The regional schools service is tendering for a desktop motion figure: a small doll that dances and gestures on its own wheeled base, with pupils programming it over wireless LAN. We'd deliver about 100 a year. It has to read as a slim person: at least 120 mm tall, arms no thicker than 13 mm (hands aside), legs that swing free. They specify nine driven axes in the figure: head turn and nod, three in each arm, and one that swings the legs in opposition.

Ranges, each from the neutral pose: head turn ±50° and nod ±20°; arms 30° back to 120° forward, 70° down to 15° up; elbows 95°; legs ±25°. An arm should cover a quarter turn in half a second and carry a 2 g prop. The base should do 100 mm/s on a desk and spin on the spot with the figure within 5 mm of the turning centre. It has to see the desk ahead and a seated pupil's face, hear, and speak.

Keep the whole thing within 170 x 170 mm, 250 mm high and 1 kg, because it goes on a classroom shelf. It needs 20 minutes of non-stop performing, then a full charge within 16 hours from the 12 V adapters the schools already have (5.5 x 2.1 mm plug). Use is indoors and dry. One stop control must take power off every motor whatever the software is doing. The service repairs its own equipment with hand tools, so worn drive parts must be replaceable without scrapping the figure.

**Design reasoning**

## A thin arm with very little to lift

The arm weighs about 3 g. With the arm level, a 2 g prop sits 36.6 mm from the shoulder's spread axis.

- Prop: 0.002 × 9.81 × 36.6 = 0.7 mN·m.
- Arm, centred about 22 mm out: 0.003 × 9.81 × 22 = 0.65 mN·m.

So the shoulder needs about 1.4 mN·m and the elbow about half of that. Thickness is the hard limit, not torque.

## Where nine motors can go

| Option | Result |
|---|---|
| Servos in the joints | A micro servo case is 22.6 × 12.2 × 22.7 mm. Its smallest section does not fit a 13 mm arm. |
| Servos in the base, one cord per axis and a return spring | Nine cords, but each spring must lift the limb and overcome cord drag, and the servo works against it all the time. |
| Servos in the base, two cords per axis | Eighteen cords, driven both ways. Chosen. |

The cords are 0.3 mm UHMWPE braid, which breaks at 200 N. A stalled servo (0.18 N·m) on a drum of 14 mm working diameter pulls 2 × 180 / 14 = 26 N, plus 2 N of preload. That leaves a factor of 7 in the straight cord, and less at its knots.

A spring inside each servo drum holds the preload: 3.3 mm of compression × 0.6 N/mm = 2 N. It also takes up bedding-in.

## What reaches the joints

I assume that 50 to 65 % of the pull survives the bends; this must be tested. At a third of stall the pull is 2 × 60 / 14 + 2 = 10.6 N. For the arm swing that gives (10.6 × 0.65 − 2 / 0.65) × 3.5 = 13 mN·m.

| Axis | Joint drum, mm | Available, mN·m | Needed, mN·m |
|---|---|---|---|
| Head turn | 6 | 6.5 | friction only |
| Head nod | 9 | 17 | under 1 |
| Arm swing | 7 | 13 | 1.4 |
| Arm spread | 7 | 7.6 | 1.4 |
| Elbow | 6 | 3.9 | 0.7 |
| Legs | 8 | 15 | 2.4 |

The longest travel, 180° of swing, takes 180 × 7 / 14 = 90° of servo.

The elbow cords cross the spread axis on a sheave of 8 mm working diameter, so the elbow servo must also follow 8/14 of the spread angle in software. That takes it over 110 × 6 / 14 + 100 × 8 / 14 = 104° in all. One servo pulls both legs forward in turn. A cord over a rocker sends the other leg back.

## Getting eighteen cords into the waist

A post from below would find only 4.6 mm between the thighs, and then run into the hip shaft. I bring a 12 × 0.5 mm stainless tube up behind the figure and bend it at R20 into the back, 22.5 mm above the hip axis.

The cords run level from the drums through windows in the tube and turn up round a polished ceramic ring. Above the ring they run in 0.8 mm PTFE liners, laid in three layers on the inside of the bend. The clamp grips the tube below the windows, so the strung figure lifts out whole.

The cords pull about 15 mm above the middle of the servo plate. One stalled pair puts 30 N × 15 mm = 0.45 N·m into it. Eight standoffs tie that plate to the chassis, three of them added under its front half. The drum screws are sunk, which leaves 1.3 mm between drums and deck.

## Spinning under the figure

Two driven wheels and two ball casters do the job. Three omni wheels would need a third 40 × 20 × 38 mm servo in the layer that holds the battery.

The axle lies at y −26.5 and the figure at y −25, so they are 1.5 mm apart. A 40 mm wheel at 72 rpm runs at π × 40 × 72 / 60 = 151 mm/s. The 108 g battery sits 61 mm behind the axle and keeps the casters down.

## Power, and a stop that ignores software

With all eleven servos and the electronics at work and the speakers silent, the current is 9 × 0.3 + 2 × 0.27 + 0.9 = 4.1 A. The four-cell 2 Ah NiMH pack then lasts 29 minutes. Both 1 W speakers at full power add 2 / 4.8 = 0.4 A, which leaves 26 minutes. Charging is set to 0.2 A for 15 hours.

With every servo stalled 8.9 A flow, under a 10 A fuse. The stop button is rated at 1 A, so it can't carry the servos' share of 7.9 A. It cuts the gate line of a MOSFET and the coil of a relay with a 10 A contact, which stand in series in the supply of all the servos. With the MOSFET alone, one that failed shorted would defeat the stop.

One camera looks out level, 25 mm above the desk. A second looks up at 33° from a hood on the deck, and a microphone has the other hood. Two speakers face forward. All electric leads stay in the base; only cords, and the nod's two liners, cross the figure's joints.

## Making 100 a year

None of these shapes justifies a mould at this volume.

| Pieces | Material | Process | What it asks of the shape |
|---|---|---|---|
| Figure, brackets, cradle, horns | PA12 | Powder printing | 0.2 mm play; pin holes and the eyelets' seats drilled to size |
| Shell, hoods | Tinted clear resin | Resin printing | 1.6 mm walls |
| Four plates, slot cover | Polycarbonate, 2 mm | Routing | Inside corners take at least the cutter's 1 mm radius; the slot cover's four are still drawn sharp and must get it |
| Servo drums | Aluminium 6061-T6 | Turning, milling, broaching | Curved channels, so no cord bends over a drilled edge |
| Shoulders | Aluminium 6061-T6 | Turning, milling | 3.99 mm journal for two 4 mm ball bearings |
| Tube | Stainless 304 | Mandrel bending, milling | One bend |
| Take-up springs | Spring steel | Winding | 2 mm outside, for a 2.1 mm bore in the drum |
| Wheels | Acetal | Turning, milling, broaching | Spline open at the hub's end |
| Two boards | FR4 | Etched | Sockets under windows in the servo plate, or outside its rim |

Servos, casters, computer, cameras, bearings, ceramic guides and fasteners are bought.

## Stringing and repair

The chassis is built first, then the servo plate aside, then the figure on its tube. The tube drops into its clamp and two screws close it. Each pair of cords is then tensioned at its drum. The shell goes on over the figure, and the slotted deck slides in round the tube.

For repair, hoods, slot cover, deck and shell come off. The cords are released at the drums, and the figure comes out after two screws. Cord loops sit on pins that push or pull out. The liners are potted only in a plug at the waist, which draws out once its cross pin is driven out.

The guides wear too, and glued in they would take their holders with them, even the tube and the torso's back half. So the ceramic ring sits in a sleeve that slips out of the tube's foot; a rim under the tube's end takes the cords' upward pull. The torso's eyelets lie between its two halves, where the cords draw their flanges against the wall, and the head's guide pin is pressed into an open trough, from which a hook draws it. Each arm's eyelet is pressed in from the elbow, and a 1.2 mm punch drives it out through the sheave's slit. A stalled strand leaves that eyelet straighter than it enters, and pushes it outward with about 28 × (0.89 − 0.65) = 7 N.

## Check against the brief

| Target | Verdict |
|---|---|
| Figure 120 mm or taller | Met: 138 mm. The legs swing free: at its lowest the toe passes 151 − √(66.5² + 22²) − 74 = 7 mm above the deck |
| Arms up to 13 mm | Met: under 12 mm |
| Nine axes and their ranges | Met singly: turn ±60°, nod ±25°, swing −40/+140°, spread −80/+20°, elbow 110°, legs ±30°. With the head fully turned the chin meets the chest, so the controller must limit the nod |
| Quarter turn in 0.5 s | To be tested under load; the arms are set to 300°/s |
| 2 g prop | To be tested: the torque is ample if the assumed friction holds. The open hands cannot grip, so the prop must be tied or stuck on; I have to ask the service whether that will do |
| 100 mm/s | Met: 151 mm/s unloaded, 126 mm/s with the pack at 4.0 V; at 100 mm/s each wheel then still pushes with about 2.5 N, well above the rolling drag |
| Spin within 5 mm | To be tested: 1.5 mm with equal wheel speeds, and within 5 mm while they differ by less than 18 % of their mean |
| 170 × 170 × 250 mm | Met: 150 × 152 × 222 mm at rest, 154 mm deep with a foot forward and about 230 mm high with an arm raised |
| 1 kg | Estimated at 0.67 kg. A tally by pieces comes nearer 0.77 kg; to be weighed |
| 20 minutes | 29 minutes calculated, 26 with the speakers at full power; to be tested |
| Charge in 16 h, given plug | Plug met. Time 15 h calculated; to be tested. At so slow a rate the cells usually take up about two thirds of the charge: 0.2 × 15 × 0.67 = 2.0 Ah fills the pack, where 0.18 A for 14 h would leave it at 1.7 Ah. It charges only while switched off |
| Wireless LAN | Met: on the computer card |
| See, hear, speak | Fitted; fields of view, loudness and hearing over the servos' noise to be tested |
| Indoors, dry | Met; no joint is sealed |
| Stop control | Met whatever the software does, and also if either the MOSFET or the relay fails closed: the other still cuts the 7.9 A of a full stall. But the button sits low at the rear, 2.3 mm inside the shell's face. Whether that is within reach on a moving robot is a question for the service; if not, it must move up to the deck |
| Replaceable drive parts | Met for servos, cords, liners, the head's guide pin and the ceramic guides; a worn guide ring is changed together with its sleeve. Joint drums that are one piece with a limb are changed with it, a forearm with its glued hand. Getting the pressed shoulder bearings out has yet to be tried. The hold of pin, eyelets and sleeve against stalled cords has to be tested |

Weak spots that stay open:

- Cord stretch and friction may leave 4 to 8° of lost motion at the joints, which no angle sensor sees, since the only ones are in the servos. It must be measured; if it spoils the gestures, the joints need sensors.
- With the centre of mass an estimated 25 mm behind the axle, a forward push of 6.6 × 25 / 222 = 0.7 N at the crown tilts the robot until its skirt touches the desk. A skid under the floor plate's nose, not in the model yet, must stop that.
- Wheels and casters have no suspension, so one caster can lift on an uneven desk. Both wheels stay down, but if the figure rocks visibly on school desks, the casters need springs.

design.py (build123d, millimetres) builds the pieces and their assembly, and ends with product, the parts list, where each made piece names the folder of its shop programs. Its other words: bodies: what moves as one, the first standing still; joins: how the copies of a body hold; joints: a tree, each at 0 in the pose drawn; holds_by: the pair that keeps a setting, or hand, or load; couples: gears, screws, belts and cables; rolls: how it runs on the floor; springs: their two ends; cables: drawn only; order: each copy with the way it comes from, and how far; show: about six seconds of the product at work; slack: loose by nature, but captive; along: threaded on before the wire is fixed; yearly: how many are made in a year; spec: the ratings, loads, sizes and flows of such a product; drives: what moves each axis; tools: tool points with their payload. Part 1 of 4:

FILE: design.py
"""Desktop motion figure: a nine-axis, tendon-driven doll on a two-wheeled base."""

import functools
import math

from build123d import *


# ---------------------------------------------------------------- base: shell and plates
SHELL_R, SHELL_WALL, SKIRT_Z, RIM_Z = 75, 1.6, 4, 71
TAIL_W, TAIL_Y, TAIL_Z, TAIL_EDGE = 131, 77, 60, 5
PLATE, PLATE_R = 2, 72
FLOOR_Z, CHASSIS_Z, SERVO_Z, DECK_Z = 8, 30, 52, 72  # undersides
FLOOR_TOP, CHASSIS_TOP, SERVO_TOP, DECK_TOP = (z + PLATE for z in (FLOOR_Z, CHASSIS_Z, SERVO_Z, DECK_Z))
TIER = CHASSIS_Z - FLOOR_TOP
FLOOR_TAIL_W, CASTER_NOTCH_Y, WHEEL_SLOT = 90, 42.5, (12, 39)
NOSE_W, NOSE_Y, WING_Y, CHASSIS_TAIL_W, CHASSIS_TAIL_Y = 90, -56, 2, 120, 71
CLEAR_M2, CLEAR_M25, CLEAR_22, CLEAR_17 = 2.2, 2.7, 2.4, 2  # clearance holes
PILOT_17, PILOT_22, PILOT_29 = 1.35, 1.75, 2.3  # for thread-forming screws
LEAD_IN = 0.3
POST_R, POST_ANGLES = 68, (6, 174, 58, 122, 270)  # standoffs under the deck
POSTS = [(POST_R * math.cos(math.radians(a)), POST_R * math.sin(math.radians(a))) for a in POST_ANGLES]
COLUMNS = [*POSTS[:2], (0, -47)]  # standoffs from floor to servo plate
STANDOFF_AF, STUD, TAPPED, LUG_W, LUG_T = 5, 6, 7, 6.4, 2
OPEN_POSTS, HOOD_POSTS, WAFER_HEAD = POSTS[:2] + POSTS[4:], POSTS[2:4], (5.5, 0.6)  # wafer heads where the deck lies open
POST_H = DECK_Z - LUG_T - SERVO_TOP
CHASSIS_WAYS = [(0, -40.5, 27, 6), (46, 22.5, 7, 21), (26.5, 70, 4.5, 11)]  # cable ways in the chassis: x, y, width, length
MEMORY_X, MEMORY_NOTCH = -26, (14, 10)  # the computer's memory card draws out to the rear, over a notch in the chassis
CHASSIS_VENTS = [(-4, 40, 40, 36), (-45, 38, 18, 28), (22, -15, 30, 28), (-22, -15, 30, 28)]  # under the computer and over the wheel servos
PLUG_WINDOWS = [(20.7, -9.4, 30, 21.8), (28.7, 28, 33.4, 22), (20, 53, 14, 20), (56, -11, 14, 18)]  # in the servo plate, on both sides, for fingers and leads
USB_NOTCH = (-57, 43.8, 25, 14.4)  # in the servo plate's rim, over the computer's USB sockets
ROUTER_R, FLUSH_HEAD = 1, 4  # the plates' inside corners; countersunk heads under the boards

# ---------------------------------------------------------------- base: running gear
AXLE_Y, WHEEL_X, WHEEL_R, WHEEL_W, RIM_R, RIM_EDGE, TYRE_CORD = -26.5, 52, 20, 8, 18.5, 0.5, 4
HUB_D, HUB_L, NOSE_D, NOSE_L, DISH, DISH_R = 9, 4, 5, 3, 1.5, 15
SPOKES, SPOKE_W, SPOKE_R0, SPOKE_R1, SPOKE_CORNER = 6, 2.5, 6.5, 13.5, 1.6
WHEEL_SPLINE, CHIP_ROOM = (5.9, 5.4, 25, 3.5), 0.5  # standard servo spline: tip, root, teeth, length
MOTOR_L, MOTOR_W, MOTOR_H, MOTOR_END, MOTOR_X = 40.4, 19.8, 37.7, 10, 41.5  # standard servo case; MOTOR_X is its top face
MOTOR_EAR_X, MOTOR_EAR_T, MOTOR_EAR_L, MOTOR_HOLES, MOTOR_HOLE_D = 31, 2.5, 54.4, (48, 10), 4.2
MOTOR_Y, MOTOR_BOSS, HUB_X = AXLE_Y - MOTOR_END + MOTOR_L / 2, 2, WHEEL_X - WHEEL_W / 2 - HUB_L
BLOCK_X, BLOCK_Y, BLOCK_W, BLOCK_L = 23.5, -42.5, 15, 11
BLOCK_SCREWS = [(dx, -2) for dx in (-4, 4)]
CASTER_Y, BALL_D, CASTER_TOP, CASTER_PITCH, CASTER_POST_PITCH = 61, 9.5, 12, 16, 9
CASTER_HEAD = (12, 19, 6)  # top of the caster's post

# ---------------------------------------------------------------- base: doll servos, drums and mast
SERVO_L, SERVO_W, SERVO_END, SERVO_BELOW, SERVO_ABOVE = 22.6, 12.2, 5.9, 16, 6.7  # micro servo; heights from under its ears
SERVO_EAR_L, SERVO_EAR_T, SERVO_PITCH, SERVO_CROWN, SERVO_LEAD_Z = 32.4, 2.5, 28, 11, -11
SERVO_MID, SERVO_SEAMS = SERVO_L / 2 - SERVO_END, (-12, 5.5)  # where the bottom and the gear cover join the case
SERVO_GROMMET = (4.4, 2, 0.6)  # round the lead: width, height, and how far it stands out
LEAD_NOTCH = (5, 1.7)  # lets grommet and lead through the servo plate: width, and depth beyond the window
MICRO_SPLINE = (4.8, 4.4, 21, 2.5)  # micro servo spline: tip, root, teeth, length
DRUM_D, DRUM_T, DRUM_Z = 18, 5.4, SERVO_TOP + SERVO_CROWN + 0.3
DRUM_WORK, DRUM_GROOVE, DRUM_GROOVES = 14, 1, (0.9, 3.7)  # working diameter; the grooves' width and lower edges
TENDON, TENDON_Z = 0.3, DRUM_Z + (sum(DRUM_GROOVES) + DRUM_GROOVE) / 2
RECESS_D, RECESS_Y, RECESS_CORNER, RECESS_Z, WASHER_T = 12.5, 2.2, 2, DRUM_GROOVES[1], 0.3  # for the screw heads; its floor is level with the upper groove
TAKE_UP_X, TAKE_UP_Z, TAKE_UP_BORE, SPRING_SEAT, CORD_HOLE, NIPPLE = 4.15, DRUM_GROOVES[0] + DRUM_GROOVE / 2, 2.1, 1.5, 0.8, (1.8, 1.2)  # each drum's take-up spring lies in a cross bore
SPRING_WIRE, SPRING_D, SPRING_COILS, SPRING_FREE, SPRING_FITTED = 0.25, 2, 12, 7.7, 4.4  # 0.6 N/mm, so 2 N as fitted
SIGHT_D, SIGHT_Y, CLAMP_X = NIPPLE[1], SPRING_SEAT - SPRING_FITTED - NIPPLE[1] / 2, -TAKE_UP_X  # the bead fills the sight hole when the spring has its fitted length
CURL_R, CURL_W, CURL_OVER = 2, 1, 30  # each groove's floor runs on, tangent, into a curved channel: its wall's radius, its width, and degrees past the cord hole's line
CURL_REACH = (DRUM_WORK - TENDON) / 2 - CURL_R
CURL_ANGLE = math.degrees(math.acos((TAKE_UP_X - TENDON / 2 - CURL_R) / CURL_REACH))
SERVOS = {  # axis: x and y of the output, and the turn of the case
    "legs": (10, -57, 0), "head nod": (-10, -57, 0),
    "left elbow": (25, -43, 0), "right elbow": (-25, -43, 0),
    "left spread": (40, -28, 180), "right spread": (-40, -28, 180),
    "left swing": (55, 15, 0), "right swing": (-55, 15, 0),
    "head turn": (0, 47, 180),
}
MAST_Y, TUBE_D, TUBE_WALL, TUBE_BEND, TUBE_Z, TUBE_FOOT_Z = 8, 12, 0.5, 20, 173.5, 55.5
TUBE_SEAT, CROSS_PIN, CROSS_TIGHT = 12.15, 2, 1.95  # the torso's seat leaves room for epoxy
TUBE_LINE_X, TUBE_LINE_DEPTH = 2.7, 0.15  # two seams up the tube's front
TUBE_NOTCH, TUBE_WINDOWS = (4, 2.5), {7: 2.6, 90: 3, 173: 2.6}  # the tendons enter here: the front notch's width and its bottom from the axis; degrees round the tube, diameter
FAIRLEAD_D, WAIST_FAIRLEAD_L, FAIRLEAD_SLOT, FAIRLEAD_WINDOWS = 10.8, 6, 1.6, {7: 23, 90: 28, 173: 23, 270: 120}  # its windows: their height; degrees round the tube, degrees wide
GUIDE_RING, RING_MOUTH, RING_Z = (5.4, 9, 3), 1.5, TENDON_Z + TENDON / 2  # bore, outside, height; all strands turn up round its mouth
FAIRLEAD_BORE, FAIRLEAD_LIP = GUIDE_RING[1] + 0.1, (6.4, 2.5)  # the lip's bore and height
LINER, LINER_Z, BUNDLE = 0.8, RING_Z + 30, (3.45, 4.25, 5.05)  # the liners begin over the ring, and lie in three layers on the inside of the bend, so far from the tube's middle
FOOT_H, FOOT_FLANGE, FOOT_BOSS_R, FOOT_HALF, FOOT_SLIT = 9.5, 3, 7.8, 13, 0.6  # split clamp
CAP_SCREW_X, CAP_SCREW_Z, CAP_SEAT, CAP_PEG_D = 10, 5.6, 3.5, 3
FOOT_EARS = [(20, 0), (-20, 0), (0, -20)]
PROPS = [(x, MAST_Y) for x, _ in FOOT_EARS[:2]]  # standoffs under the mast foot
STAYS = [(37, -52.5), (-37, -52.5), (0, -28)]  # standoffs that tie the servo plate's front half to the chassis against the tendons' pull

# ---------------------------------------------------------------- base: supply, boards and sensors
CELL_D, CELL_L, PACK_Y = 14.5, 50.5, 34.7  # AA cells
CRADLE_IN, CRADLE_FRONT, CRADLE_BACK, CRADLE_ROOF, PAD_T = 26, 4.2, 65, 16, 1.5  # the pad is 2 thick when free
PACK_PLUG, PACK_PLUG_AT = (20, 10.2, 5.2), (42.5, 38)
CRADLE_SCREWS = [(s * 28.5, y) for s in (1, -1) for y in (22, 56)]
PANEL_Y, PANEL_T, PANEL_W, FITTING_X, FITTING_Z = 70.5, 2, 90, 37.5, 19  # rear panel with switch, jack and stop button
PANEL_SCREW_X, PANEL_SCREW_Z, SWITCH_PITCH, SWITCH_SLOT, JACK_D, BUTTON_D = 48.5, 27, 28, (11, 5), 8, 12
SWITCH_Z, SWITCH_SEAT, SWITCH_BODY, SWITCH_LUG, SWITCH_LUGS = 25.5, 0.8, (22, 8, 6), (2, 0.5, 4), (-7, 0, 7)  # its solder lugs lie over the pack's rear cell, behind a guard
SWITCH_TRAVEL, SWITCH_KNOB, SWITCH_WINDOW, JACK_WAY_Y = 6, 3.8, (22, 17), 48  # the window takes a fingertip
SERVICE_WINDOW, GUARD_X = (-7.5, 38, 56, 16), 18  # in the shell's rear, for memory card, video and console: x, z, width, height; half the guard's length
SPEAKER_X, SPEAKER_Z, SPEAKER, BAFFLE_W, BAFFLE_T = 28, 20, (20, 14, 4), 24.5, 1.5
DUCT, DUCT_WALL, THROAT, FLANGE_T = (23, 17.5), 1.3, (15, 8), 2
CAMERA_W, CAMERA_H, CAMERA_T, CAMERA_PITCH, LENS_D, LENS_H = 25, 24, 1, (21, 12.5), 7.4, 5  # camera board, M2 holes on 21 x 12.5
CAMERA_HOLES = [(s * CAMERA_PITCH[0] / 2, v) for s in (1, -1) for v in (0, -CAMERA_PITCH[1])]
CAMERA_Y, CAMERA_Z, CAMERA_BOSS, MOUNT_SCREWS = -62.5, 25, 4.2, [(5, -53), (-5, -53)]
HOOD_X, HOOD_Y, HOOD_RADII, HOOD_LEAN, HOOD_WALL, PANE = 36, 14, (29.2, 40, 33), 57, 1.6, 1.2
HOOD_PEGS, HOOD_PEG_D = [(24, 15), (-24, 15)], 3
EYE_UP, EYE_DEPTH, STAND_Y, STAND_PITCH = 14, 7.5, 31, 33  # the hood's camera: along and behind the pane
MIC_Y, MIC_STEM, MIC_CAP, MIC_NECK, MIC_PITCH, CAPSULE_D, CAPSULE_H = 37, 12, 18.5, 11, 24, 9.7, 4.5
SENSOR_PLUGS, SENSOR_PLUG = {"camera": (HOOD_X, 45, 4), "microphone": (-HOOD_X, 45, 2)}, (5, -6, 13)  # in the servo plate: x, y, poles; depth, foot and top
HOOD_WAY_Y, HOOD_WAY = 42, (14, 16)  # a finger reaches each through the deck, under its hood
COVER_W, COVER_Y, COVER_PITCH = 13.2, 62, 22  # strip over the deck's slot
DECK_NUT_HOLE, DECK_NUT_D, DECK_NUT_T = 3.75, 5.6, 1.5  # M2 broaching nuts under the deck
BOARD_T = 1.6
COMPUTER, COMPUTER_AT, SPACER_H = (85, 56, 1.4), (-17.5, 40), 3
COMPUTER_HOLES = [(x, y) for x in (39, -19) for y in (24.5, -24.5)]  # M2.5 on 58 x 49
COMPUTER_SOCKETS, SOCKET_H, HEADER_H = [(-20.5, -18), (35.5, -10), (-6.5, -12)], 3, 11.5  # USB headers for the front and the hood camera, microphone input
SERVO_BOARD, SERVO_BOARD_TAB, SERVO_BOARD_Y, HANGER_H = (84, 26), (32, 19), -8, 15
SERVO_BOARD_Z = SERVO_Z - HANGER_H - BOARD_T
SERVO_BOARD_HOLES = [(x, y) for x in (38.5, -38.5) for y in (-4.5, 9.5)]
SOCKET_X, SOCKET_PITCH, FRONT_ROW, BACK_ROW = 10.5, 7, -7.3, 3.7  # every socket stands under a window of the servo plate
SOCKET_LINES = {(1, FRONT_ROW): ("left wheel", "legs", "left speaker", "left elbow"), (-1, FRONT_ROW): ("right wheel", "head nod", "right speaker", "right elbow"),
                (1, BACK_ROW): ("head turn", None, "left swing", "left spread"), (-1, BACK_ROW): (None, None, "right swing", "right spread")}
SERVO_BOARD_PLUGS = {name: (s * (SOCKET_X + k * SOCKET_PITCH), y, 2 if "speaker" in name else 3, 90) for (s, y), names in SOCKET_LINES.items() for k, name in enumerate(names) if name}  # x, y, poles, turn
SERVO_BOARD_PLUGS |= {"control": (-12.6, BACK_ROW, 5, 0)}
RAIL_SOCKET, RAIL_PLUG, RAIL_PINS = (SOCKET_X + SOCKET_PITCH + 0.5, BACK_ROW + 0.2), (5.2, 10.2, 17), (1.8, 5)  # XT30: its body; its pins' holes and pitch
POWER_AT = (27.5, 13)  # the power board's corner
POWER_OUTLINE = [(0, 0), (15.5, 0), (15.5, 21), (35, 21), (35, 61), (0, 61)]
POWER_HOLES = [(11.5, 4), (28.5, 25), (8, 54)]
POWER_PLUGS = {"computer": (26.65, 46.6, 5, 0), "panel": (21.8, 54.4, 7, 0)}  # they stand clear of the servo plate's rim
POWER_TAILS, TAIL_HOLE, TAIL_PITCH = {"battery": (3.4, 5.2), "rail": (3.4, 23)}, 1.6, 4.8  # soldered pairs of 18 AWG
STOP_RELAY, STOP_RELAY_AT = (15, 20, 10), (17.4, 32.5)  # it stands under the hood camera's plug, clear of its lead
CARD_Z = CHASSIS_TOP + SPACER_H
PLUG_H = 9.8  # JST XH, mated

# ---------------------------------------------------------------- doll: axes
DOLL_Y, HIP_Z, SHOULDER_Z, NOD_Z, SOLE_Z = -25, 151, 185, 200, 84.5
SPREAD_X, ELBOW_X, WRIST_X = 17.8, 31.5, 44.4  # from the middle
SWING_DRUM, SPREAD_DRUM, ELBOW_DRUM, TURN_DRUM, NOD_DRUM, HIP_DRUM = 7, 7, 6, 6, 9, 8
DRUMS = {"legs": HIP_DRUM, "turn": TURN_DRUM, "nod": NOD_DRUM, "swing": SWING_DRUM, "spread": SPREAD_DRUM, "elbow": ELBOW_DRUM}
RANGES = {"legs": (-30, 30), "turn": (-60, 60), "nod": (-25, 25), "swing": (-40, 140), "spread": (-80, 20), "elbow": (0, 110)}  # degrees
OVERRUN = 5  # degrees from the end of a range to its stop
SKIN, GAP, GROOVE, FLANGE = 1, 0.2, 1, 0.8  # wall, play, and the drums' groove and flange
PIN, PIN_TIGHT, PIN_FREE, HIP_SHAFT, HIP_BORE, HIP_SHAFT_L = 1.5, 1.45, 1.6, 2, 2.1, 24  # the holes are drilled to size after sintering
HINGE, HINGE_FIT, HINGE_FREE, HINGE_THREAD = 1.6, 1.65, 1.7, 2.5  # hinge pins screw into their fork's far cheek: M1.6, the near cheek's hole, the tongue's, and the thread's length
HINGE_PILOT = 1.35  # in nylon the pin forms its own thread, which locks it

# ---------------------------------------------------------------- doll: skin, as rows (station, four sides, fullness)
HEAD = [(-5.8, -4, 4, -6, 1, 2), (-4.7, -7.6, 7.6, -10, 4, 2.3), (-3, -10.2, 10.2, -12.5, 6, 2.5), (3, -12.7, 12.7, -13.5, 10.3, 2.5),
        (10, -14, 14, -14.3, 12, 2.4), (15, -13, 13, -13.5, 11.2, 2.3), (18.5, -10.3, 10.3, -11, 9, 2.2), (21, -6.3, 6.3, -7, 5.2, 2), (22.4, -1, 1, -2, 0, 2)]
CHEST = [(19, -11, 11, -10.3, 8, 2.4), (28, -11.3, 11.3, -11, 8, 2.4), (33, -10.7, 10.7, -10, 7.7, 2.4), (37, -9.6, 9.6, -7.6, 6.8, 2.4),
         (40, -8.5, 8.5, -5.2, 5.4, 2.4), (41.5, -6.5, 6.5, -4, 4.2, 2.4)]
PELVIS = [(-4.6, -3.5, 3.5, -3.5, 2.5, 2), (-2, -8, 8, -7.5, 6, 2.2), (2, -13, 13, -9.5, 8.3, 2.3), (6.5, -14, 14, -10, 8.8, 2.3),
          (9.5, -12.3, 12.3, -9.8, 8.2, 2.3), (13, -9.7, 9.7, -9.3, 7.2, 2.3), (16, -9.2, 9.2, -9.2, 7, 2.3), (21, -10.2, 10.2, -10, 7.7, 2.3)]
LEG = [(-68, 8.5, 25, -7, 11, 2.6), (-60, 8.4, 26.4, -7, 11.5, 2.5), (-54, 8.6, 27, -6.5, 11.5, 2.3), (-49, 8.6, 26.5, -6, 10.5, 2.2),
       (-41, 8.4, 23.5, -5.5, 7.5, 2.2), (-33, 7.3, 19.3, -5, 4.3, 2.2), (-27, 6, 15.6, -5.5, 3, 2.2), (-17, 3.8, 15.5, -6.7, 4.3, 2.1),
       (-6.5, 2.4, 16.3, -7.8, 7, 2), (0, 2.3, 16.7, -8, 8, 2), (4, 3.3, 15.7, -6.9, 6.9, 2), (6.5, 5.3, 13.7, -4.6, 4.6, 2), (7.9, 8.4, 10.6, -1.2, 1.2, 2)]
SHOE = [(1, 10, 24, -68, -56, 3), (10, 7.6, 24.8, -70, -55, 3.5), (16, 7.5, 25, -70, -55.2, 3.5), (20, 8.8, 23.7, -69.5, -57.5, 3), (21.6, 11.5, 21, -68.3, -60.3, 2.6), (22.3, 15.6, 16.9, -65, -63.8, 2)]
ARM = [(9.8, -5.3, 5.3, -5.3, 5.3, 2), (12.5, -5.5, 5.5, -5.6, 5.6, 2), (20, -5.1, 5.1, -5.2, 5, 2.2), (29, -4.5, 4.5, -4.6, 4.1, 2.3),
       (35, -4.9, 4.9, -5.3, 4.4, 2.3), (40.5, -5.5, 5.5, -6.5, 5, 2.3), (43, -4.9, 4.9, -5.8, 4.4, 2.3), (44.4, -3.4, 3.4, -4.2, 2.8, 2.2)]
PALM = [(0, -2.8, 2.8, -3.6, 2.2, 2.2), (2, -3.8, 4.2, -3.4, 2.4, 2.3), (4.5, -5.8, 7, -3, 3.5, 2.6), (9, -6.7, 8.4, -1.8, 3.7, 3), (12.5, -6.6, 8.4, -0.5, 3.6, 3.5)]
THUMB = [(2.5, -3.5, -1, -1.8, 0.8, 2.2), (5, -7.5, -2.8, -3.2, 1.7, 2.4), (9, -10.2, -5.8, -2.8, 1.6, 2.5), (13.5, -11.4, -8, -1.8, 1.3, 2.5), (15.5, -11, -9.2, -0.9, 0.8, 2.2)]
FINGERS = [(-4.4, 21.6), (-0.9, 22.1), (2.6, 21.2), (6.1, 19.2)]  # y and length from the wrist
KNUCKLE_X, FINGER_W = 10, 3.9

# ---------------------------------------------------------------- doll: seams, as points (station, degrees round the skin; 270 is in front, on the arms below)
SEAM_W, SEAM_DEPTH, BRANCH_DEPTH = 0.4, 0.2, 0.15  # a seam that ends in another is the shallower
FACE_SIDE, TEMPLE = [(-2.9, 305), (3, 309), (10, 309), (15.6, 306)], [(15.7, 307.5), (17.4, 330), (18.2, 358), (18.2, 366)]
BROW, JAW = [(15.4, 309), (16.8, 290), (17.3, 270)], [(-1.7, 366), (-2.2, 332), (-2.9, 305), (-3.9, 286), (-4.2, 270)]
CHIN, HEAD_SIDE, CROWN = [(-3.9, 286), (-4.6, 300), (-4.9, 320)], [(-2.7, 397), (0.3, 391), (4.7, 384), (10, 380), (18.3, 376)], [(18.2, 354), (18.2, 376)]
CHEST_SIDE, YOKE = [(20.5, 313), (28, 316), (33.5, 319), (37, 321), (40.6, 320)], [(33.5, 319), (34.7, 295), (35, 270)]
BELTS, HIP_SIDE, WAIST_SEAM = (12.5, 6.4), [(12.5, 333), (9.5, 318), (6.4, 310)], [(12.5, 225), (20, 225)]
LEG_LINES, KNEE, TOE_CAP = ([(-56, 225), (0, 225)], [(-56, 315), (3.5, 315)]), [(-29.3, 225), (-29.6, 270), (-29, 315)], 19.5
CUFF, ARM_LINES, PALM_RINGS, PALM_LINES, THUMB_RING, FINGER_LINE = 42.8, (146, 232), (3, 9.5), (243, 270, 297), 10, 270

# ---------------------------------------------------------------- doll: inside, heights from the hip axis
CHEST_HEM, PELVIS_HEM, CHEST_TOP = 21, 19.4, CHEST[-1][0]
WAIST, SHOULDER, NOD = TUBE_Z - HIP_Z, SHOULDER_Z - HIP_Z, NOD_Z - HIP_Z
TUBE_END, TUBE_PIN_Y, COLLAR_D, COLLAR_Y, CHAMBER = 1, 4.5, 14.4, 8, (5.9, -4.8, 29)  # the chamber's side, front and roof
SADDLE_R, SADDLE_Y, SHELF = 4.5, 4.3, (5.7, -4.5, 24.2, 26.2)  # waist fairlead: the liners' bend, and the side, front, underside and top of its shelf
SADDLE_Z = WAIST - BUNDLE[0] + LINER / 2 + SADDLE_R
EYES = {"nod": (0, -0.7, 1.8), "turn": (1.6, -3.3, 1.2), "arm": (2.6, -1, 2.1), "swing": (5.2, -1, 1.8)}  # in the shelf: x, y, diameter
BEARING, BEARING_FLANGE, BEARING_SEAT, JOURNAL_D = (4, 7, 2), (8.2, 0.6), 6.95, 3.99  # MR74 and, with the flange, MF74; the spindle slides through both
SHOULDER_BOSS_D, BOSS_X, BEARING_X, BEARING_LIP_D = 10.6, 7, 7.7, 6.2  # the inner bearing's outer ring stops on a lip
SPINDLE_X, SPINDLE_SEAT, SPINDLE_STEP_D, SPINDLE_BORE, SPINDLE_MOUTH = 4.2, BEARING_X + 2 * BEARING[2] + 0.1, 4.8, 2, 1
DRUM_W, DRUM_SEAT_D, DRUM_FLAT, DRUM_GRIP, SWING_FLANGE_D = GROOVE + 2 * FLANGE, 3.8, 1.5, 0.06, 8.4  # the swing drum is broached to a light press fit on two flats
SWING_LUG, SWING_LUG_W, SWING_LUG_R = 295, 24, 4.9  # degrees from the back toward the top, degrees, radius
EYELET, EYELET_FLANGE, EYELET_X = (1.5, 3, 1.5), (3.8, 0.4), 2.5  # bore, outside, length; its inner face
ARM_EYELET, ARM_EYELET_X, ARM_EYELET_Z = (1, 2.4, 1.5), 5.2, 0.7  # from the spread axis: close behind the sheave and raised, so the lower strand wraps it by 85 degrees
NECK_D, NECK_TOP_D, NECK_BORE, NECK_FOOT, TURN_Z, TURN_FLANGE_D, NECK_BOSS_D, NECK_LUG_Z = 4, 5, 2.2, 30, 37.4, 7.4, 7, 40.5
NECK_FLARE, TURN_LANE, TURN_PIN_Y, TURN_PIN_L = 2.4, 2.4, -5, 8  # the head's turning strands pass over a polished pin
TURN_PIN_Z = TURN_Z - (PIN + TENDON) / 2
BOWL_R, BOWL_TOP, NOD_FLANGE_R, NOD_W, NOD_CHEEK, NOD_EAR, HEAD_SCREW_Z, HEAD_PEG_Z = 8, -2.5, 5.3, 3, 8, 6.8, 11, 7.5
SHOULDER_R, SHOULDER_NECK_R, SOCKET_LIP = 5.3, 4.5, 3.4
SPREAD_R, SPREAD_TONGUE, SPREAD_LANE, SPREAD_SLIT = 4.6, 4.8, 1.1, 4.8
SHEAVE, SHEAVE_WORK, SHEAVE_Y = (9, 1.2), 8, -0.9  # the elbow's strands pass the spread axis on it
ELBOW_R, ELBOW_TONGUE, ELBOW_SLIT = 4.1, 3, 4.5
WRIST_PEG, WRIST_PEG_L, WRIST_Z = 4, 5, -0.7
HIP_BALL_X, HIP_BALL, HIP_LANE, HIP_FAN, HIP_SLIT, BLADE = 9.3, (7.7, 8.3), 5, 32, -4.3, 2
LINK_ANGLE, LINK_WAY, LINK_BEND = 325, 1.5, 2  # the link cord leaves the hip's drum here, for a curved way of this diameter and radius
LINK_CLAMP, LINK_POCKET, INSERT, LEG_ROOM_TOP = (9.4, 4, -10), 4.6, (2.6, 3), -13.5  # its clamp, sunk in the back of the thigh, on an M1.6 insert
ROCKER_Z, ROCKER_ARM, ROCKER_T, ROCKER_TOP, ROCKER_POCKET = 11.3, 5, 2.8, 2.1, (6, 4.3)
LIP_R, SPREADER_R, SPREADER_Z = 2, 4.5, 8.5  # the legs' liners lie on these
FRAME_SCREWS = [(7.8, 26.2, 1.3), (-7.8, 26.2, 1.3), (0, 4.6, -2.5)]  # x, z and y of the seat; the lowest goes in from the front, clear of the tube
FRAME_CLEAR, SCREW_WELL = 2.2, 3.6  # the frame's screws only clamp: ISO 273 coarse
FRAME_PEG_X, FRAME_PEG_Z, FRAME_PEG = 7.9, 10, (1.4, 1.5)  # two pegs locate the halves: diameter and length
FRAME_FLOAT, FRAME_PIN_PLAY = 0.6, 0.3  # the slots for one peg and for the rocker's pin are so much longer than wide; the pin's play across its slot
ANCHOR_PIN, ANCHOR_HOLE, ANCHOR_SINK, LOOP_ROOM, PUNCH_WAY = (1, 2.5), 0.95, 0.4, 1.8, 1.2  # each strand's knotted loop lies round a pin across its drum's groove, which a punch pushes out
HIP_ANCHOR_L, HIP_ANCHOR_ROOM = 4, (3, 3.5)  # the legs' pins stand out for pliers, from a spot face: its diameter and x
ANCHOR_ANGLES = {"legs": 228, "turn": 90, "nod": 90, "swing": 140, "spread": 58, "elbow": 65}
ANCHORS = {name: (DRUMS[name] / 2 - ANCHOR_SINK, angle) for name, angle in ANCHOR_ANGLES.items()}
CHEST_SNAP, PELVIS_SNAP, TOP_SNAP_X, SIDE_BARB, TOP_BARB = 23.2, 15.5, 4.8, (0.6, 2), (0.4, 1.4)  # the covers' barbs: how deep they catch, and their length
SNAP_Y, SNAP_FLANKS, SNAP_ROOT, SNAP_PLAY = 1.8, (35, 60), 0.9, 0.1  # their catch's distance from the seam; degrees of lead-in and of catch

LOW = (Align.CENTER, Align.CENTER, Align.MIN)
HIGH = (Align.CENTER, Align.CENTER, Align.MAX)
CUT, KEEP = Mode.SUBTRACT, Mode.INTERSECT


# ================================================================ features that many pieces use
def polar(r, degrees):
    return r * math.cos(math.radians(degrees)), r * math.sin(math.radians(degrees))


def turned(outline, start, end):
    """A solid of revolution about the line from start to end; outline is (radius, distance from start)."""
    face = Face(Wire.make_polygon([(r, 0, s) for r, s in outline]))
    return Plane(start, z_dir=Vector(end) - Vector(start)) * Solid.revolve(face, 360, Axis.Z)


def peg(d, root, tip, lead=0):
    """Adds a round boss, with a lead-in at its tip."""
    r, length = d / 2, (Vector(tip) - Vector(root)).length
    add(turned([(0, 0), (r, 0), *([(r, length - lead)] if lead else []), (r - lead, length), (0, length)], root, tip))


def bore(d, mouth, bottom, lead=0):
    """Cuts a round hole, with a lead-in at its mouth."""
    r, depth = d / 2, (Vector(bottom) - Vector(mouth)).length
    add(turned([(0, 0), (r + lead, 0), *([(r, lead)] if lead else []), (r, depth), (0, depth)], mouth, bottom), mode=CUT)


def groove(inner, outer, start, end):
    """Cuts a ring between two radii."""
    width = (Vector(end) - Vector(start)).length
    add(turned([(inner, 0), (outer, 0), (outer, width), (inner, width)], start, end), mode=CUT)


def trumpet(d, radius, start, end):
    """Cuts a round way that flares, by a rounded edge, toward its end."""
    r, length = d / 2, (Vector(end) - Vector(start)).length
    throat, lip = (r, 0, length - radius), (r + radius, 0, length)
    outline = Wire.make_polygon([lip, (0, 0, length), (0, 0, 0), (r, 0, 0), throat], close=False)
    face = Face(Wire([*outline.edges(), Edge.make_tangent_arc(throat, (0, 0, 1), lip)]))
    add(Plane(start, z_dir=Vector(end) - Vector(start)) * Solid.revolve(face, 360, Axis.Z), mode=CUT)


def slab(xs, ys, zs, mode=Mode.ADD):
    """Adds or cuts a block between pairs of coordinates."""
    with Locations((sum(xs) / 2, sum(ys) / 2, sum(zs) / 2)):
        Box(abs(xs[1] - xs[0]), abs(ys[1] - ys[0]), abs(zs[1] - zs[0]), mode=mode)


def anchor(frame, kind, near, far):
    """Cuts the hole for a drum's anchor pin, and room for the loops round it; the frame lies in the groove's middle."""
    near, far, *room = (frame.from_local_coords((*polar(*ANCHORS[kind]), z)) for z in (near, far, -GROOVE / 2, GROOVE / 2))
    bore(LOOP_ROOM, *room)
    bore(ANCHOR_HOLE, near, far)


def fork_holes(near, far, lead=0, threaded=HINGE_PILOT):
    """Cuts the holes for a hinge pin: plain in the near cheek; in the far one a pilot for its thread, or in metal a tapped hole."""
    middle = (Vector(near) + Vector(far)) / 2
    bore(HINGE_FIT, near, middle, lead)
    bore(threaded, far, middle)


def other_hand(left):
    with BuildPart() as right:
        add(left)
        mirror(about=Plane.YZ, mode=Mode.REPLACE)
    return right.part


# ================================================================ sculpted skins
def eased(rows, count):
    """Rows at even steps, on curves that pass through the given ones and never overshoot them."""
    steps = [math.hypot(b[0] - a[0], max(abs(v - u) for u, v in zip(a[1:5], b[1:5]))) for a, b in zip(rows, rows[1:])]
    rates = [[(v - u) / h for u, v in zip(a, b)] for a, b, h in zip(rows, rows[1:], steps)]
    slopes = [rates[0], *([2 * p * q / (p + q) if p * q > 0 else 0 for p, q in zip(a, b)] for a, b in zip(rates, rates[1:])), rates[-1]]
    out = []
    for i in range(count):
        s, k = i * sum(steps) / (count - 1), 0
        while k < len(steps) - 1 and s > steps[k]:
            s, k = s - steps[k], k + 1
        t, h = s / steps[k], steps[k]
        out.append([(1 + 2 * t) * (1 - t) ** 2 * a + t * (1 - t) ** 2 * h * p + t * t * (3 - 2 * t) * b + t * t * (t - 1) * h * q
                    for a, b, p, q in zip(rows[k], rows[k + 1], slopes[k], slopes[k + 1])])
    return out


def inside(rows, wall, start, end):
    """The rows of the room that a wall leaves in a skin, from start to end."""
    fine, out = eased(rows, 400), []
    for k in range(13):
        s = start + (end - start) * (1 - math.cos(math.pi * k / 12)) / 2
        near = [(r, math.sqrt(wall ** 2 - (r[0] - s) ** 2)) for r in fine if abs(r[0] - s) < wall]
        sides = [max(r[i] + w for r, w in near) if i % 2 else min(r[i] - w for r, w in near) for i in range(1, 5)]
        out.append((s, *sides, max(near, key=lambda pair: pair[1])[0][5]))
    return out


def on_section(row, degrees, inset=0):
    """A point of the outline between four sides; fullness 2 is an ellipse, 4 a rounded square."""
    (station, u0, u1, v0, v1, fullness), (c, s) = row, polar(1, degrees)
    r = (abs(c) ** fullness + abs(s) ** fullness) ** (-1 / fullness)
    return Vector((u0 + u1 + (u1 - u0 - 2 * inset) * r * c) / 2, (v0 + v1 + (v1 - v0 - 2 * inset) * r * s) / 2, station)


def section(row, inset=0):
    return Wire([Edge.make_spline([on_section(row, 67.5 + 22.5 * k, inset) for k in range(16)], periodic=True, parameters=list(range(17)))])


def skin(rows, at=Plane.XY, count=18):
    """A smooth solid through the rows, along the normal of a plane."""
    return Solid.make_loft([at * section(row) for row in eased(rows, count)])


def rows_at(rows, stations):
    fine = eased(rows, 400)
    pairs = [next(pair for pair in zip(fine, fine[1:]) if pair[1][0] >= station) for station in stations]
    return [[u + (v - u) * (station - a[0]) / (b[0] - a[0]) for u, v in zip(a, b)] for station, (a, b) in zip(stations, pairs)]


def seam(rows, points, at=Plane.XY, depth=SEAM_DEPTH, count=12):
    """Cuts a fine groove along a skin, through points (station, degrees)."""
    chart = Edge.make_spline([(station, degrees / 5) for station, degrees in points])
    wires = []
    for place, way in ((chart @ (k / count), chart % (k / count)) for k in range(count + 1)):
        row, next_row = rows_at(rows, (place.X, place.X + 0.01))
        here = on_section(row, 5 * place.Y)
        up, round_it = on_section(next_row, 5 * place.Y) - here, on_section(row, 5 * place.Y + 0.05) - here
        out = round_it.cross(up).normalized()
        side = (up * way.X + round_it * way.Y).cross(out).normalized() * SEAM_W / 2
        wires.append(Wire.make_polygon([at.from_local_coords(here + side * s + out * h) for s, h in ((1, -depth), (1, 0.4), (-1, 0.4), (-1, -depth))]))
    add(Solid.make_loft(wires), mode=CUT)


def ring_seam(rows, station, at=Plane.XY):
    """Cuts a fine groove all round a skin."""
    edges = rows_at(rows, (station - SEAM_W / 2, station + SEAM_W / 2))
    band, core = (Solid.make_loft([at * section(row, inset) for row in edges]) for inset in (-0.4, SEAM_DEPTH))
    add(band - core, mode=CUT)


def mirrored(points):
    return [(station, 540 - degrees) for station, degrees in points]


def across(points):
    """A seam that ends on the front's middle line, and its mirror image, as one."""
    return points + mirrored(points)[-2::-1]


def arm_skin(origin_x):
    return skin(ARM, Plane.YZ.offset(-origin_x), 24)


def knuckle(radius, first, last, reach):
    """Outline of one side of a hinge: its round end, and the sector between two angles that the other side never sweeps."""
    with BuildSketch() as outline:
        Circle(radius)
        Polygon((0, 0), *(polar(reach, first + (last - first) * k / 4) for k in range(5)), align=None)
    return outline.sketch


@functools.cache
def hip_socket(side):
    """The room that a thigh sweeps: a ball above the hip axis, a fan below it."""
    wires, first = [], math.degrees(math.acos((HIP_BALL_X - BLADE) / HIP_BALL[0]))
    for k in range(11):
        c, s = polar(1, first + (180 - 2 * first) * k / 10)
        x, r = side * (HIP_BALL_X - HIP_BALL[0] * c), HIP_BALL[1] * s
        (y, z), (down, out) = polar(r, HIP_FAN), polar(16, HIP_FAN)
        back, front, hem = (x, y, z), (x, -y, z), [(x, -y - out, z - down), (x, y + out, z - down)]
        wires.append(Wire([Edge.make_three_point_arc(back, (x, 0, r), front), Edge.make_line(front, hem[0]), Edge.make_line(*hem), Edge.make_line(hem[1], back)]))
    return Solid.make_loft(wires)


# ================================================================ doll: torso, origin on the hip axis
def barb(lip, outward, side, catch, length, play):
    """A wedge on a cover's inner wall that hooks under the frame's surface; lip is that surface's level, on the seam."""
    lead, hold = (1 / math.tan(math.radians(flank)) for flank in SNAP_FLANKS)
    edge, deep, plane = SNAP_Y + play, catch + play, Plane(lip, x_dir=(0, side, 0), z_dir=Vector(0, side, 0).cross(Vector(outward)))
    tip = edge - deep * hold
    toe = tip - GAP - 3 * play
    outline = [(edge + SNAP_ROOT * hold, SNAP_ROOT), (tip, -deep), (toe, -deep), (toe - (SNAP_ROOT + deep) * lead, SNAP_ROOT)]
    return plane * Solid.extrude(Face(Wire.make_polygon([(u, v, -length / 2 - 2 * play) for u, v in outline])), (0, 0, length + 4 * play))


def side_barbs(rows, z, side, play):
    _, _, half, front, back, fullness = inside(rows, SKIN + GAP, z, z)[0]
    x = half * (1 - (abs(2 * side * (SNAP_Y + SNAP_PLAY) - front - back) / (back - front)) ** fullness) ** (1 / fullness)
    return [barb((s * x, 0, z), (s, 0, 0), side, *SIDE_BARB, play) for s in (1, -1)]


def chest_barbs(side, play=0):
    """Two over the hem and two beside the neck; with play, the frame's pockets for them."""
    return side_barbs(CHEST, CHEST_SNAP, side, play) + [barb((s * TOP_SNAP_X, 0, CHEST_TOP - SKIN - GAP), (0, 0, 1), side, *TOP_BARB, play) for s in (1, -1)]


def pelvis_barbs(side, play=0):
    """Two at the waist and one between the legs; with play, the frame's pockets for them."""
    return side_barbs(PELVIS, PELVIS_SNAP, side, play) + [barb((0, 0, PELVIS[0][0] + SKIN + GAP), (0, 0, -1), side, *SIDE_BARB, play)]


def sector(radius, first, last):
    with BuildSketch() as outline:
        Circle(radius)
        Polygon((0, 0), *(polar(2 * radius, first + (last - first) * k / 4) for k in range(5)), align=None, mode=KEEP)
    return outline.sketch


@functools.cache
def torso_frame():
    """Both halves as one: journals, drum pockets and tendon ways"""
    (wide, front, roof), floor, wall = CHAMBER, WAIST - TUBE_D / 2 + TUBE_WALL, EYELET_X + EYELET_FLANGE[1]
    back, forward = RANGES["swing"]
    with BuildPart() as frame:
        add(skin(inside(CHEST, SKIN + GAP, CHEST_HEM + 0.4, CHEST_TOP - SKIN - GAP)))
        peg(NECK_BOSS_D, (0, 0, TURN_Z), (0, 0, CHEST_TOP))
        with BuildSketch(Plane.XY.offset(PELVIS_HEM - 1)):  # the waist, which shows between the covers
            with Locations((0, -0.6)):
                RectangleRounded(COLLAR_D - 1, 12, 4.5)
        extrude(amount=CHEST_HEM - PELVIS_HEM + 2)
        add(skin(inside(PELVIS, SKIN + GAP, PELVIS[0][0] + SKIN + GAP, PELVIS_HEM - 0.4)))
        peg(COLLAR_D, (0, TUBE_END - 0.5, WAIST), (0, COLLAR_Y, WAIST), LEAD_IN)
        for s in (1, -1):
            add(hip_socket(s), mode=CUT)
            # the swing drum's pocket, the arc in which its lugs run, and the well under it
            with BuildSketch(Plane.YZ.offset(s * (SPINDLE_X + DRUM_W / 2))):
                with Locations((0, SHOULDER)):
                    Circle(SWING_FLANGE_D / 2 + GAP)
                    add(sector(SWING_LUG_R + GAP, SWING_LUG - forward - OVERRUN - SWING_LUG_W / 2, SWING_LUG - back + OVERRUN + SWING_LUG_W / 2))
                with Locations((0, roof)):
                    Rectangle(5, 2)
            extrude(amount=DRUM_W / 2 + GAP, both=True, mode=CUT)
            # the eyelet's seat, which the two halves close on, and the arm's strands' way up to it beside the neck
            bore(EYELET[1], (0, 0, SHOULDER), (s * SPINDLE_X, 0, SHOULDER))
            slab((s * (NECK_D / 2 - GAP), s * wall), (-1.3, 1.3), (roof - 1, SHOULDER), CUT)
            # head-turn strands: forward from the drum, over the pin and down
            slab((s * (TURN_LANE - 1), s * (TURN_LANE + 1)), (-12, -3), (roof - 1, TURN_Z + DRUM_W / 2 + GAP), CUT)
            slab((s * (TURN_LANE - 1), s * (TURN_LANE + 1)), (-3, 0), (TURN_Z - DRUM_W / 2 - GAP, TURN_Z + DRUM_W / 2 + GAP), CUT)
            # leg tendons and link cord: down into the hip sockets
            slab((s * (HIP_LANE - 0.9), s * (HIP_LANE + 0.9)), (-4.6, 4.2), (3, SPREADER_Z), CUT)
        # neck: the ledge that it stands on, two journals and the drum's pocket
        bore(NECK_BORE + GAP, (0, 0, NECK_FOOT), (0, 0, roof - 1))
        bore(NECK_D + GAP, (0, 0, TURN_Z), (0, 0, NECK_FOOT))
        bore(NECK_TOP_D + GAP, (0, 0, CHEST_TOP), (0, 0, TURN_Z), GAP)
        bore(TURN_FLANGE_D + 2 * GAP, (0, 0, TURN_Z + DRUM_W / 2 + GAP), (0, 0, TURN_Z - DRUM_W / 2 - GAP))
        slab((-wall, wall), (-2.4, 2.4), (SHOULDER - EYELET_FLANGE[0] / 2 - GAP, TURN_Z), CUT)
        slab((-SPINDLE_X, SPINDLE_X), (-2.4, 2.4), (SHOULDER + 1, TURN_Z + DRUM_W / 2 + GAP), CUT)
        with BuildSketch(Plane.YZ):  # trough that the pin is pressed into; a hook in the strands' lanes draws it out
            with Locations((TURN_PIN_Y - 2, TURN_PIN_Z)):
                SlotCenterToCenter(4, PIN_TIGHT)
        extrude(amount=TURN_PIN_L / 2 + GAP, both=True, mode=CUT)
        # tube socket, its cross pin, and the chamber where the tendons part
        bore(TUBE_SEAT, (0, COLLAR_Y, WAIST), (0, TUBE_END, WAIST), LEAD_IN)
        bore(TUBE_D - 2 * TUBE_WALL, (0, TUBE_END + 1, WAIST), (0, -LIP_R - GAP, WAIST))
        slab((-wide, wide), (front, TUBE_END + 0.1), (WAIST + 0.5, roof), CUT)
        bore(CROSS_TIGHT, (12, TUBE_PIN_Y, WAIST), (-12, TUBE_PIN_Y, WAIST))
        # the legs' liners: over a lip, then apart round the boss of the rocker's pin; behind it the rocker's pocket
        with BuildSketch(Plane.YZ):
            Polygon((0, floor - LIP_R), (0, WAIST + 1), (-4.2, WAIST + 1), (-4.2, floor - LIP_R), align=None)
            with Locations((0, floor - LIP_R)):
                Circle(LIP_R, mode=CUT)
        extrude(amount=2.8, both=True, mode=CUT)
        with BuildSketch(Plane.XZ):
            with Locations((0, SPREADER_Z)):
                Rectangle(2 * ROCKER_POCKET[0], floor - LIP_R - SPREADER_Z, align=(Align.CENTER, Align.MIN))
                Circle(SPREADER_R, mode=CUT)
        extrude(amount=4.6, mode=CUT)
        with BuildSketch(Plane.XZ):
            with Locations((0, ROCKER_Z)):
                RectangleRounded(*(2 * half for half in ROCKER_POCKET), 2)
        extrude(amount=-(ROCKER_T + 2 * GAP), mode=CUT)
        bore(HIP_SHAFT, (4, 0, 0), (-4, 0, 0))
    return frame.part


def frame_screw_holes(side):
    for x, z, seat in FRAME_SCREWS:
        if seat * side > 0:
            bore(FRAME_CLEAR, (x, 0, z), (x, seat, z))
            bore(SCREW_WELL, (x, side * 12, z), (x, seat, z))
        else:
            bore(PILOT_17, (x, 0, z), (x, side * 12, z), GAP)


def make_frame_back():
    with BuildPart() as half:
        add(torso_frame())
        split(bisect_by=Plane.XZ, keep=Keep.BOTTOM)
        slab((-5, 5), (0, 5), (NECK_LUG_Z - GAP, NOD), CUT)  # the neck's lug runs here, and stops on the front half
        for s in (1, -1):
            bore(SHOULDER_BOSS_D + GAP, (s * 14, 0, SHOULDER), (s * (BOSS_X - GAP), 0, SHOULDER))
        add(chest_barbs(1, SNAP_PLAY) + pelvis_barbs(1, SNAP_PLAY), mode=CUT)
        frame_screw_holes(1)
        for x in (FRAME_PEG_X, -FRAME_PEG_X):
            peg(FRAME_PEG[0], (x, 0.5, FRAME_PEG_Z), (x, -FRAME_PEG[1], FRAME_PEG_Z), LEAD_IN)
        # the tip of the rocker's pin lies in a level slot, which bears the link cord's pull and leaves the locating to the pegs
        for lead, depth, taper in ((0, 6, 0), (GAP, GAP, 45)):
            with BuildSketch(Plane((0, ROCKER_T + 2 * GAP, ROCKER_Z), x_dir=(1, 0, 0), z_dir=(0, 1, 0))):
                SlotCenterToCenter(FRAME_FLOAT, PIN + FRAME_PIN_PLAY + 2 * lead)
            extrude(amount=depth, taper=taper, mode=CUT)
    return half.part


def make_frame_front():
    """Carries all that moves; each shoulder's two bearings sit in one closed boss, the inner one on a lip and the outer one on its flange."""
    with BuildPart() as half:
        add(torso_frame())
        split(bisect_by=Plane.XZ, keep=Keep.TOP)
        for s in (1, -1):
            inner, lip, flange, outer = ((s * x, 0, SHOULDER) for x in (BOSS_X, BEARING_X, SPINDLE_SEAT - BEARING_FLANGE[1], SPINDLE_SEAT))
            peg(SHOULDER_BOSS_D, inner, outer)
            bore(BEARING_FLANGE[0] + GAP, outer, flange)
            bore(BEARING_SEAT, flange, lip, GAP)
            bore(BEARING_LIP_D, lip, inner)
        add(chest_barbs(-1, SNAP_PLAY) + pelvis_barbs(-1, SNAP_PLAY), mode=CUT)
        frame_screw_holes(-1)
        # one peg sits in a round hole, the other in a slot that points at it
        with BuildSketch(Plane.XZ):
            with Locations((FRAME_PEG_X, FRAME_PEG_Z)):
                Circle((FRAME_PEG[0] + GAP) / 2)
            with Locations((-FRAME_PEG_X, FRAME_PEG_Z)):
                SlotCenterToCenter(FRAME_FLOAT, FRAME_PEG[0] + GAP)
        extrude(amount=FRAME_PEG[1] + 0.5, mode=CUT)
        bore(PIN_TIGHT, (0, 0, ROCKER_Z), (0, -12, ROCKER_Z), GAP)
    return half.part

def chest_cover(side):
    """Half of the chest, side -1 in front."""
    with BuildPart() as cover:
        add(skin(CHEST))
        if side < 0:
            seam(CHEST, across(YOKE), depth=BRANCH_DEPTH)
            for line in (CHEST_SIDE, mirrored(CHEST_SIDE)):
                seam(CHEST, line)
        add(skin(inside(CHEST, SKIN, CHEST_HEM - 1, CHEST_TOP - SKIN)), mode=CUT)
        add(chest_barbs(side))
        slab((-20, 20), (0, side * 20), (CHEST_HEM, NOD), KEEP)
        for s in (1, -1):
            bore(SHOULDER_BOSS_D + 2 * GAP, (s * 14, 0, SHOULDER), (s * (BOSS_X - GAP), 0, SHOULDER))
        bore(NECK_BOSS_D + 2 * GAP, (0, 0, CHEST_TOP + 1), (0, 0, CHEST_TOP - 3))
        if side > 0:
            bore(COLLAR_D + 2 * GAP, (0, 12, WAIST), (0, 0, WAIST))
    return cover.part


def make_chest_front():
    return chest_cover(-1)


def make_chest_back():
    return chest_cover(1)


def pelvis_cover(side):
    """Half of the waist and hips, side -1 in front."""
    with BuildPart() as cover:
        add(skin(PELVIS))
        for z in BELTS:
            ring_seam(PELVIS, z)
        if side < 0:
            for line in (HIP_SIDE, mirrored(HIP_SIDE), WAIST_SEAM):
                seam(PELVIS, line, depth=BRANCH_DEPTH)
        add(skin(inside(PELVIS, SKIN, PELVIS[0][0] + SKIN, PELVIS_HEM + 1)), mode=CUT)
        add(pelvis_barbs(side))
        slab((-20, 20), (0, side * 20), (-10, PELVIS_HEM), KEEP)
        for s in (1, -1):
            add(hip_socket(s), mode=CUT)
        if side > 0:
            bore(COLLAR_D + 2 * GAP, (0, 12, WAIST), (0, 0, WAIST))
    return cover.part


def make_pelvis_front():
    return pelvis_cover(-1)


def make_pelvis_back():
    return pelvis_cover(1)


def make_leg_rocker():
    """Sector of a sheave; one cord runs from leg to leg in its open groove"""
    core = ROCKER_ARM - TENDON / 2
    with BuildPart() as rocker:
        with BuildSketch(Plane.XZ) as web:
            Circle(core)
            Rectangle(2 * ROCKER_ARM, 2 * ROCKER_TOP, mode=KEEP)
            fillet(web.vertices(), 0.5)
        extrude(amount=-ROCKER_T)
        for y in (0, ROCKER_T - FLANGE):
            with BuildSketch(Plane.XZ.offset(-y)) as flange:
                Circle(core + 0.7)
                Rectangle(3 * ROCKER_ARM, 2 * ROCKER_TOP + 1, mode=KEEP)
                fillet(flange.vertices(), 1.2)
            extrude(amount=-FLANGE)
        bore(PIN_FREE, (0, 0, 0), (0, ROCKER_T, 0), LEAD_IN)
    return rocker.part


def link_way():
    """Corners of the link cord's way in the left leg: off the drum, into the thigh, and back to the rim of the clamp's seat."""
    leaves, heading = Vector(HIP_LANE, *polar(HIP_DRUM / 2, LINK_ANGLE)), Vector(0, *polar(1, LINK_ANGLE - 90))
    x, z = polar(LINK_POCKET / 2 + 0.6, 135)
    return leaves + heading * 1.7, leaves + heading * 4.2, Vector(LINK_CLAMP) + Vector(x, 0, z)


@functools.cache
def make_left_leg():
    sole, core = SOLE_Z - HIP_Z, (HIP_DRUM - TENDON) / 2
    with BuildPart() as room:
        add(skin(inside(LEG, SKIN + GAP, sole - 1, LEG_ROOM_TOP), count=20))
        add(skin(inside(SHOE, SKIN + GAP, 2.5, SHOE[-1][0] - 1.5), Plane.XZ, 10))
        split(bisect_by=Plane.XY.offset(sole + SKIN + GAP))
    with BuildPart() as leg:
        add(skin(LEG, count=30))
        for line in LEG_LINES:
            seam(LEG, line, count=18)
        seam(LEG, KNEE, depth=BRANCH_DEPTH)
        add(skin(SHOE, Plane.XZ, 16))
        ring_seam(SHOE, TOE_CAP, Plane.XZ)
        split(bisect_by=Plane.XY.offset(sole))
        add(room.part, mode=CUT)
        bore(6, (17, 2, sole), (17, 2, sole + 2))  # lets the powder out
        # hub, shaft bore and tendon drum inside the hip socket
        peg(4, (HIP_LANE - 1, 0, 0), (BLADE + GAP, 0, 0))
        bore(HIP_BORE, (BLADE + GAP, 0, 0), (HIP_SHAFT_L / 2 + GAP, 0, 0), LEAD_IN)
        with BuildSketch(Plane.YZ.offset(HIP_LANE)):  # a straight slit, open in front and behind
            with Locations((0, HIP_SLIT)):
                Rectangle(20, 20, align=(Align.CENTER, Align.MIN))
                Rectangle(2, 2, mode=CUT)
            Circle(core, mode=CUT)
        extrude(amount=GROOVE / 2, both=True, mode=CUT)
        anchor(Plane.YZ.offset(HIP_LANE), "legs", BLADE - HIP_LANE, ANCHOR_PIN[1] / 2)
        bore(HIP_ANCHOR_ROOM[0], *((x, *polar(*ANCHORS["legs"])) for x in (BLADE, HIP_ANCHOR_ROOM[1])))
        # the link cord's way, and its clamp, by which the legs are set parallel
        (x, y, z), (start, corner, end) = LINK_CLAMP, link_way()
        with BuildLine() as way:
            FilletPolyline(start, corner, end + (end - corner).normalized() * LINK_WAY, radius=LINK_BEND)
        with BuildSketch(Plane(start, z_dir=corner - start)):
            Circle(LINK_WAY / 2)
        sweep(path=way.wire(), mode=CUT)
        bore(LINK_POCKET, (x, y + 5, z), LINK_CLAMP)
        bore(INSERT[0], LINK_CLAMP, (x, y - INSERT[1] - 1.5, z))
    return leg.part


def make_right_leg():
    return other_hand(make_left_leg())


# ================================================================ doll: neck and head, origin on the nod axis
def make_neck_spindle():
    """Hollow stem with the turning drum and a stop lug, a bowl that closes the head from below, and the nod fork; only the bowl shows."""
    foot, drum, seat, lug = NECK_FOOT - NOD, TURN_Z - NOD, CHEST_TOP + GAP - NOD, RANGES["turn"][1] + OVERRUN
    with BuildPart() as neck:
        Sphere(BOWL_R)
        slab((-10, 10), (-10, 10), (seat, BOWL_TOP), KEEP)
        with BuildSketch(Plane.YZ):
            with Locations((0, -1.5)):
                SlotCenterToCenter(3, 5, rotation=90)
        extrude(amount=NOD_CHEEK / 2, both=True)
        peg(NECK_TOP_D, (0, 0, seat + 1), (0, 0, drum))
        peg(NECK_D, (0, 0, drum), (0, 0, foot), GAP)
        peg(TURN_FLANGE_D, (0, 0, drum - DRUM_W / 2), (0, 0, drum + DRUM_W / 2))
        with BuildSketch(Plane.XY.offset(NECK_LUG_Z - NOD)):
            add(sector(NECK_BOSS_D / 2, lug, 180 - lug))
        extrude(amount=CHEST_TOP + 1 - NECK_LUG_Z)
        groove((TURN_DRUM - TENDON) / 2, 5, (0, 0, drum - GROOVE / 2), (0, 0, drum + GROOVE / 2))
        anchor(Plane.XY.offset(drum), "turn", -DRUM_W / 2, DRUM_W / 2)
        bore(PUNCH_WAY, *((*polar(*ANCHORS["turn"]), z) for z in (BOWL_TOP, drum + DRUM_W / 2)))
        bore(2 * (NOD_FLANGE_R + LEAD_IN), (NOD_W / 2 + GAP, 0, 0), (-NOD_W / 2 - GAP, 0, 0))
        bore(NECK_BORE, (0, 0, foot), (0, 0, -NOD_FLANGE_R), GAP)
        with BuildSketch(Plane.YZ):  # the bore flares toward the drum, where the nod's liners end
            with Locations((0, -NOD_FLANGE_R - 1.6)):
                Rectangle(2 * (1 + NECK_FLARE), 4, align=(Align.CENTER, Align.MIN))
                with GridLocations(2 * (1 + NECK_FLARE), 0, 2, 1):
                    Circle(NECK_FLARE, mode=CUT)
        extrude(amount=LINER, both=True, mode=CUT)
        fork_holes((NOD_CHEEK / 2, 0, 0), (-NOD_CHEEK / 2, 0, 0), GAP)
    return neck.part


def make_nod_bracket():
    """Nod drum with ears that stop on the neck's bowl, and a stem that the two halves of the head are screwed to"""
    stop = RANGES["nod"][1] + OVERRUN
    with BuildPart() as bracket:
        with BuildSketch(Plane.YZ):
            with Locations(Rot(0, 0, stop) * Pos(0, BOWL_TOP)):
                Rectangle(NOD_EAR, 1.8, align=(Align.MIN, Align.MIN))
            mirror(about=Plane.YZ)
            Circle(NOD_FLANGE_R)
            Rectangle(4, HEAD_SCREW_Z + 2.5, align=(Align.CENTER, Align.MIN))
        extrude(amount=NOD_W / 2, both=True)
        slab((-2.5, 2.5), (-2, 2), (HEAD_PEG_Z - 1.5, HEAD_SCREW_Z + 2.5))
        with BuildSketch(Plane.YZ):  # the groove is a straight slit under the stem
            with Locations((0, HEAD_PEG_Z - 1.5)):
                Rectangle(20, 20, align=(Align.CENTER, Align.MAX))
            Circle((NOD_DRUM - TENDON) / 2, mode=CUT)
        extrude(amount=GROOVE / 2, both=True, mode=CUT)
        bore(HINGE_FREE, (NOD_W / 2, 0, 0), (-NOD_W / 2, 0, 0), GAP)
        anchor(Plane.YZ, "nod", NOD_W / 2, -NOD_W / 2)
        bore(CLEAR_17, (0, 2, HEAD_SCREW_Z), (0, -2, HEAD_SCREW_Z))
        for s in (1, -1):
            peg(1.6, (0, 0, HEAD_PEG_Z), (0, s * 4, HEAD_PEG_Z), LEAD_IN)
    return bracket.part


def head_half(side):
    """Face (side -1) or back of the head, with the boss that bears on the nod bracket."""
    with BuildPart() as room:
        add(skin(inside(HEAD, SKIN, HEAD[0][0] + SKIN + GAP, HEAD[-1][0] - SKIN - GAP), count=22))
        with BuildSketch(Plane.XZ.offset(-2 * side)):
            with Locations((0, (HEAD_SCREW_Z + HEAD_PEG_Z) / 2 + 0.5)):
                SlotCenterToCenter(HEAD_SCREW_Z - HEAD_PEG_Z - 1, 5.6, rotation=90)
        extrude(amount=-20 * side, mode=CUT)
    with BuildPart() as half:
        add(skin(HEAD, count=24))
        if side < 0:
            for line in (BROW, JAW):
                seam(HEAD, across(line), count=18)
        else:
            for line in (HEAD_SIDE, mirrored(HEAD_SIDE)):
                seam(HEAD, line, count=18)
        for line in (FACE_SIDE, TEMPLE, CHIN) if side < 0 else (CROWN,):
            seam(HEAD, line, depth=BRANCH_DEPTH)
            seam(HEAD, mirrored(line), depth=BRANCH_DEPTH)
        add(room.part, mode=CUT)
        slab((-20, 20), (0, side * 20), (-10, 30), KEEP)
        bore(2 * BOWL_R - 0.4, (0, 0, -10), (0, 0, 0))  # room to nod
        Sphere(BOWL_R + 0.4, rotation=(0, 0, -90 * side), arc_size2=30, align=None, mode=CUT)
        bore(1.8, (0, 2 * side, HEAD_PEG_Z), (0, 4.5 * side, HEAD_PEG_Z), GAP)
        if side > 0:
            bore(CLEAR_17, (0, 2, HEAD_SCREW_Z), (0, 4, HEAD_SCREW_Z))
            bore(SCREW_WELL, (0, 15, HEAD_SCREW_Z), (0, 4, HEAD_SCREW_Z))
        else:
            bore(PILOT_17, (0, -2, HEAD_SCREW_Z), (0, -9.5, HEAD_SCREW_Z), GAP)
    return half.part


def make_head_front():
    return head_half(-1)


def make_head_back():
    return head_half(1)
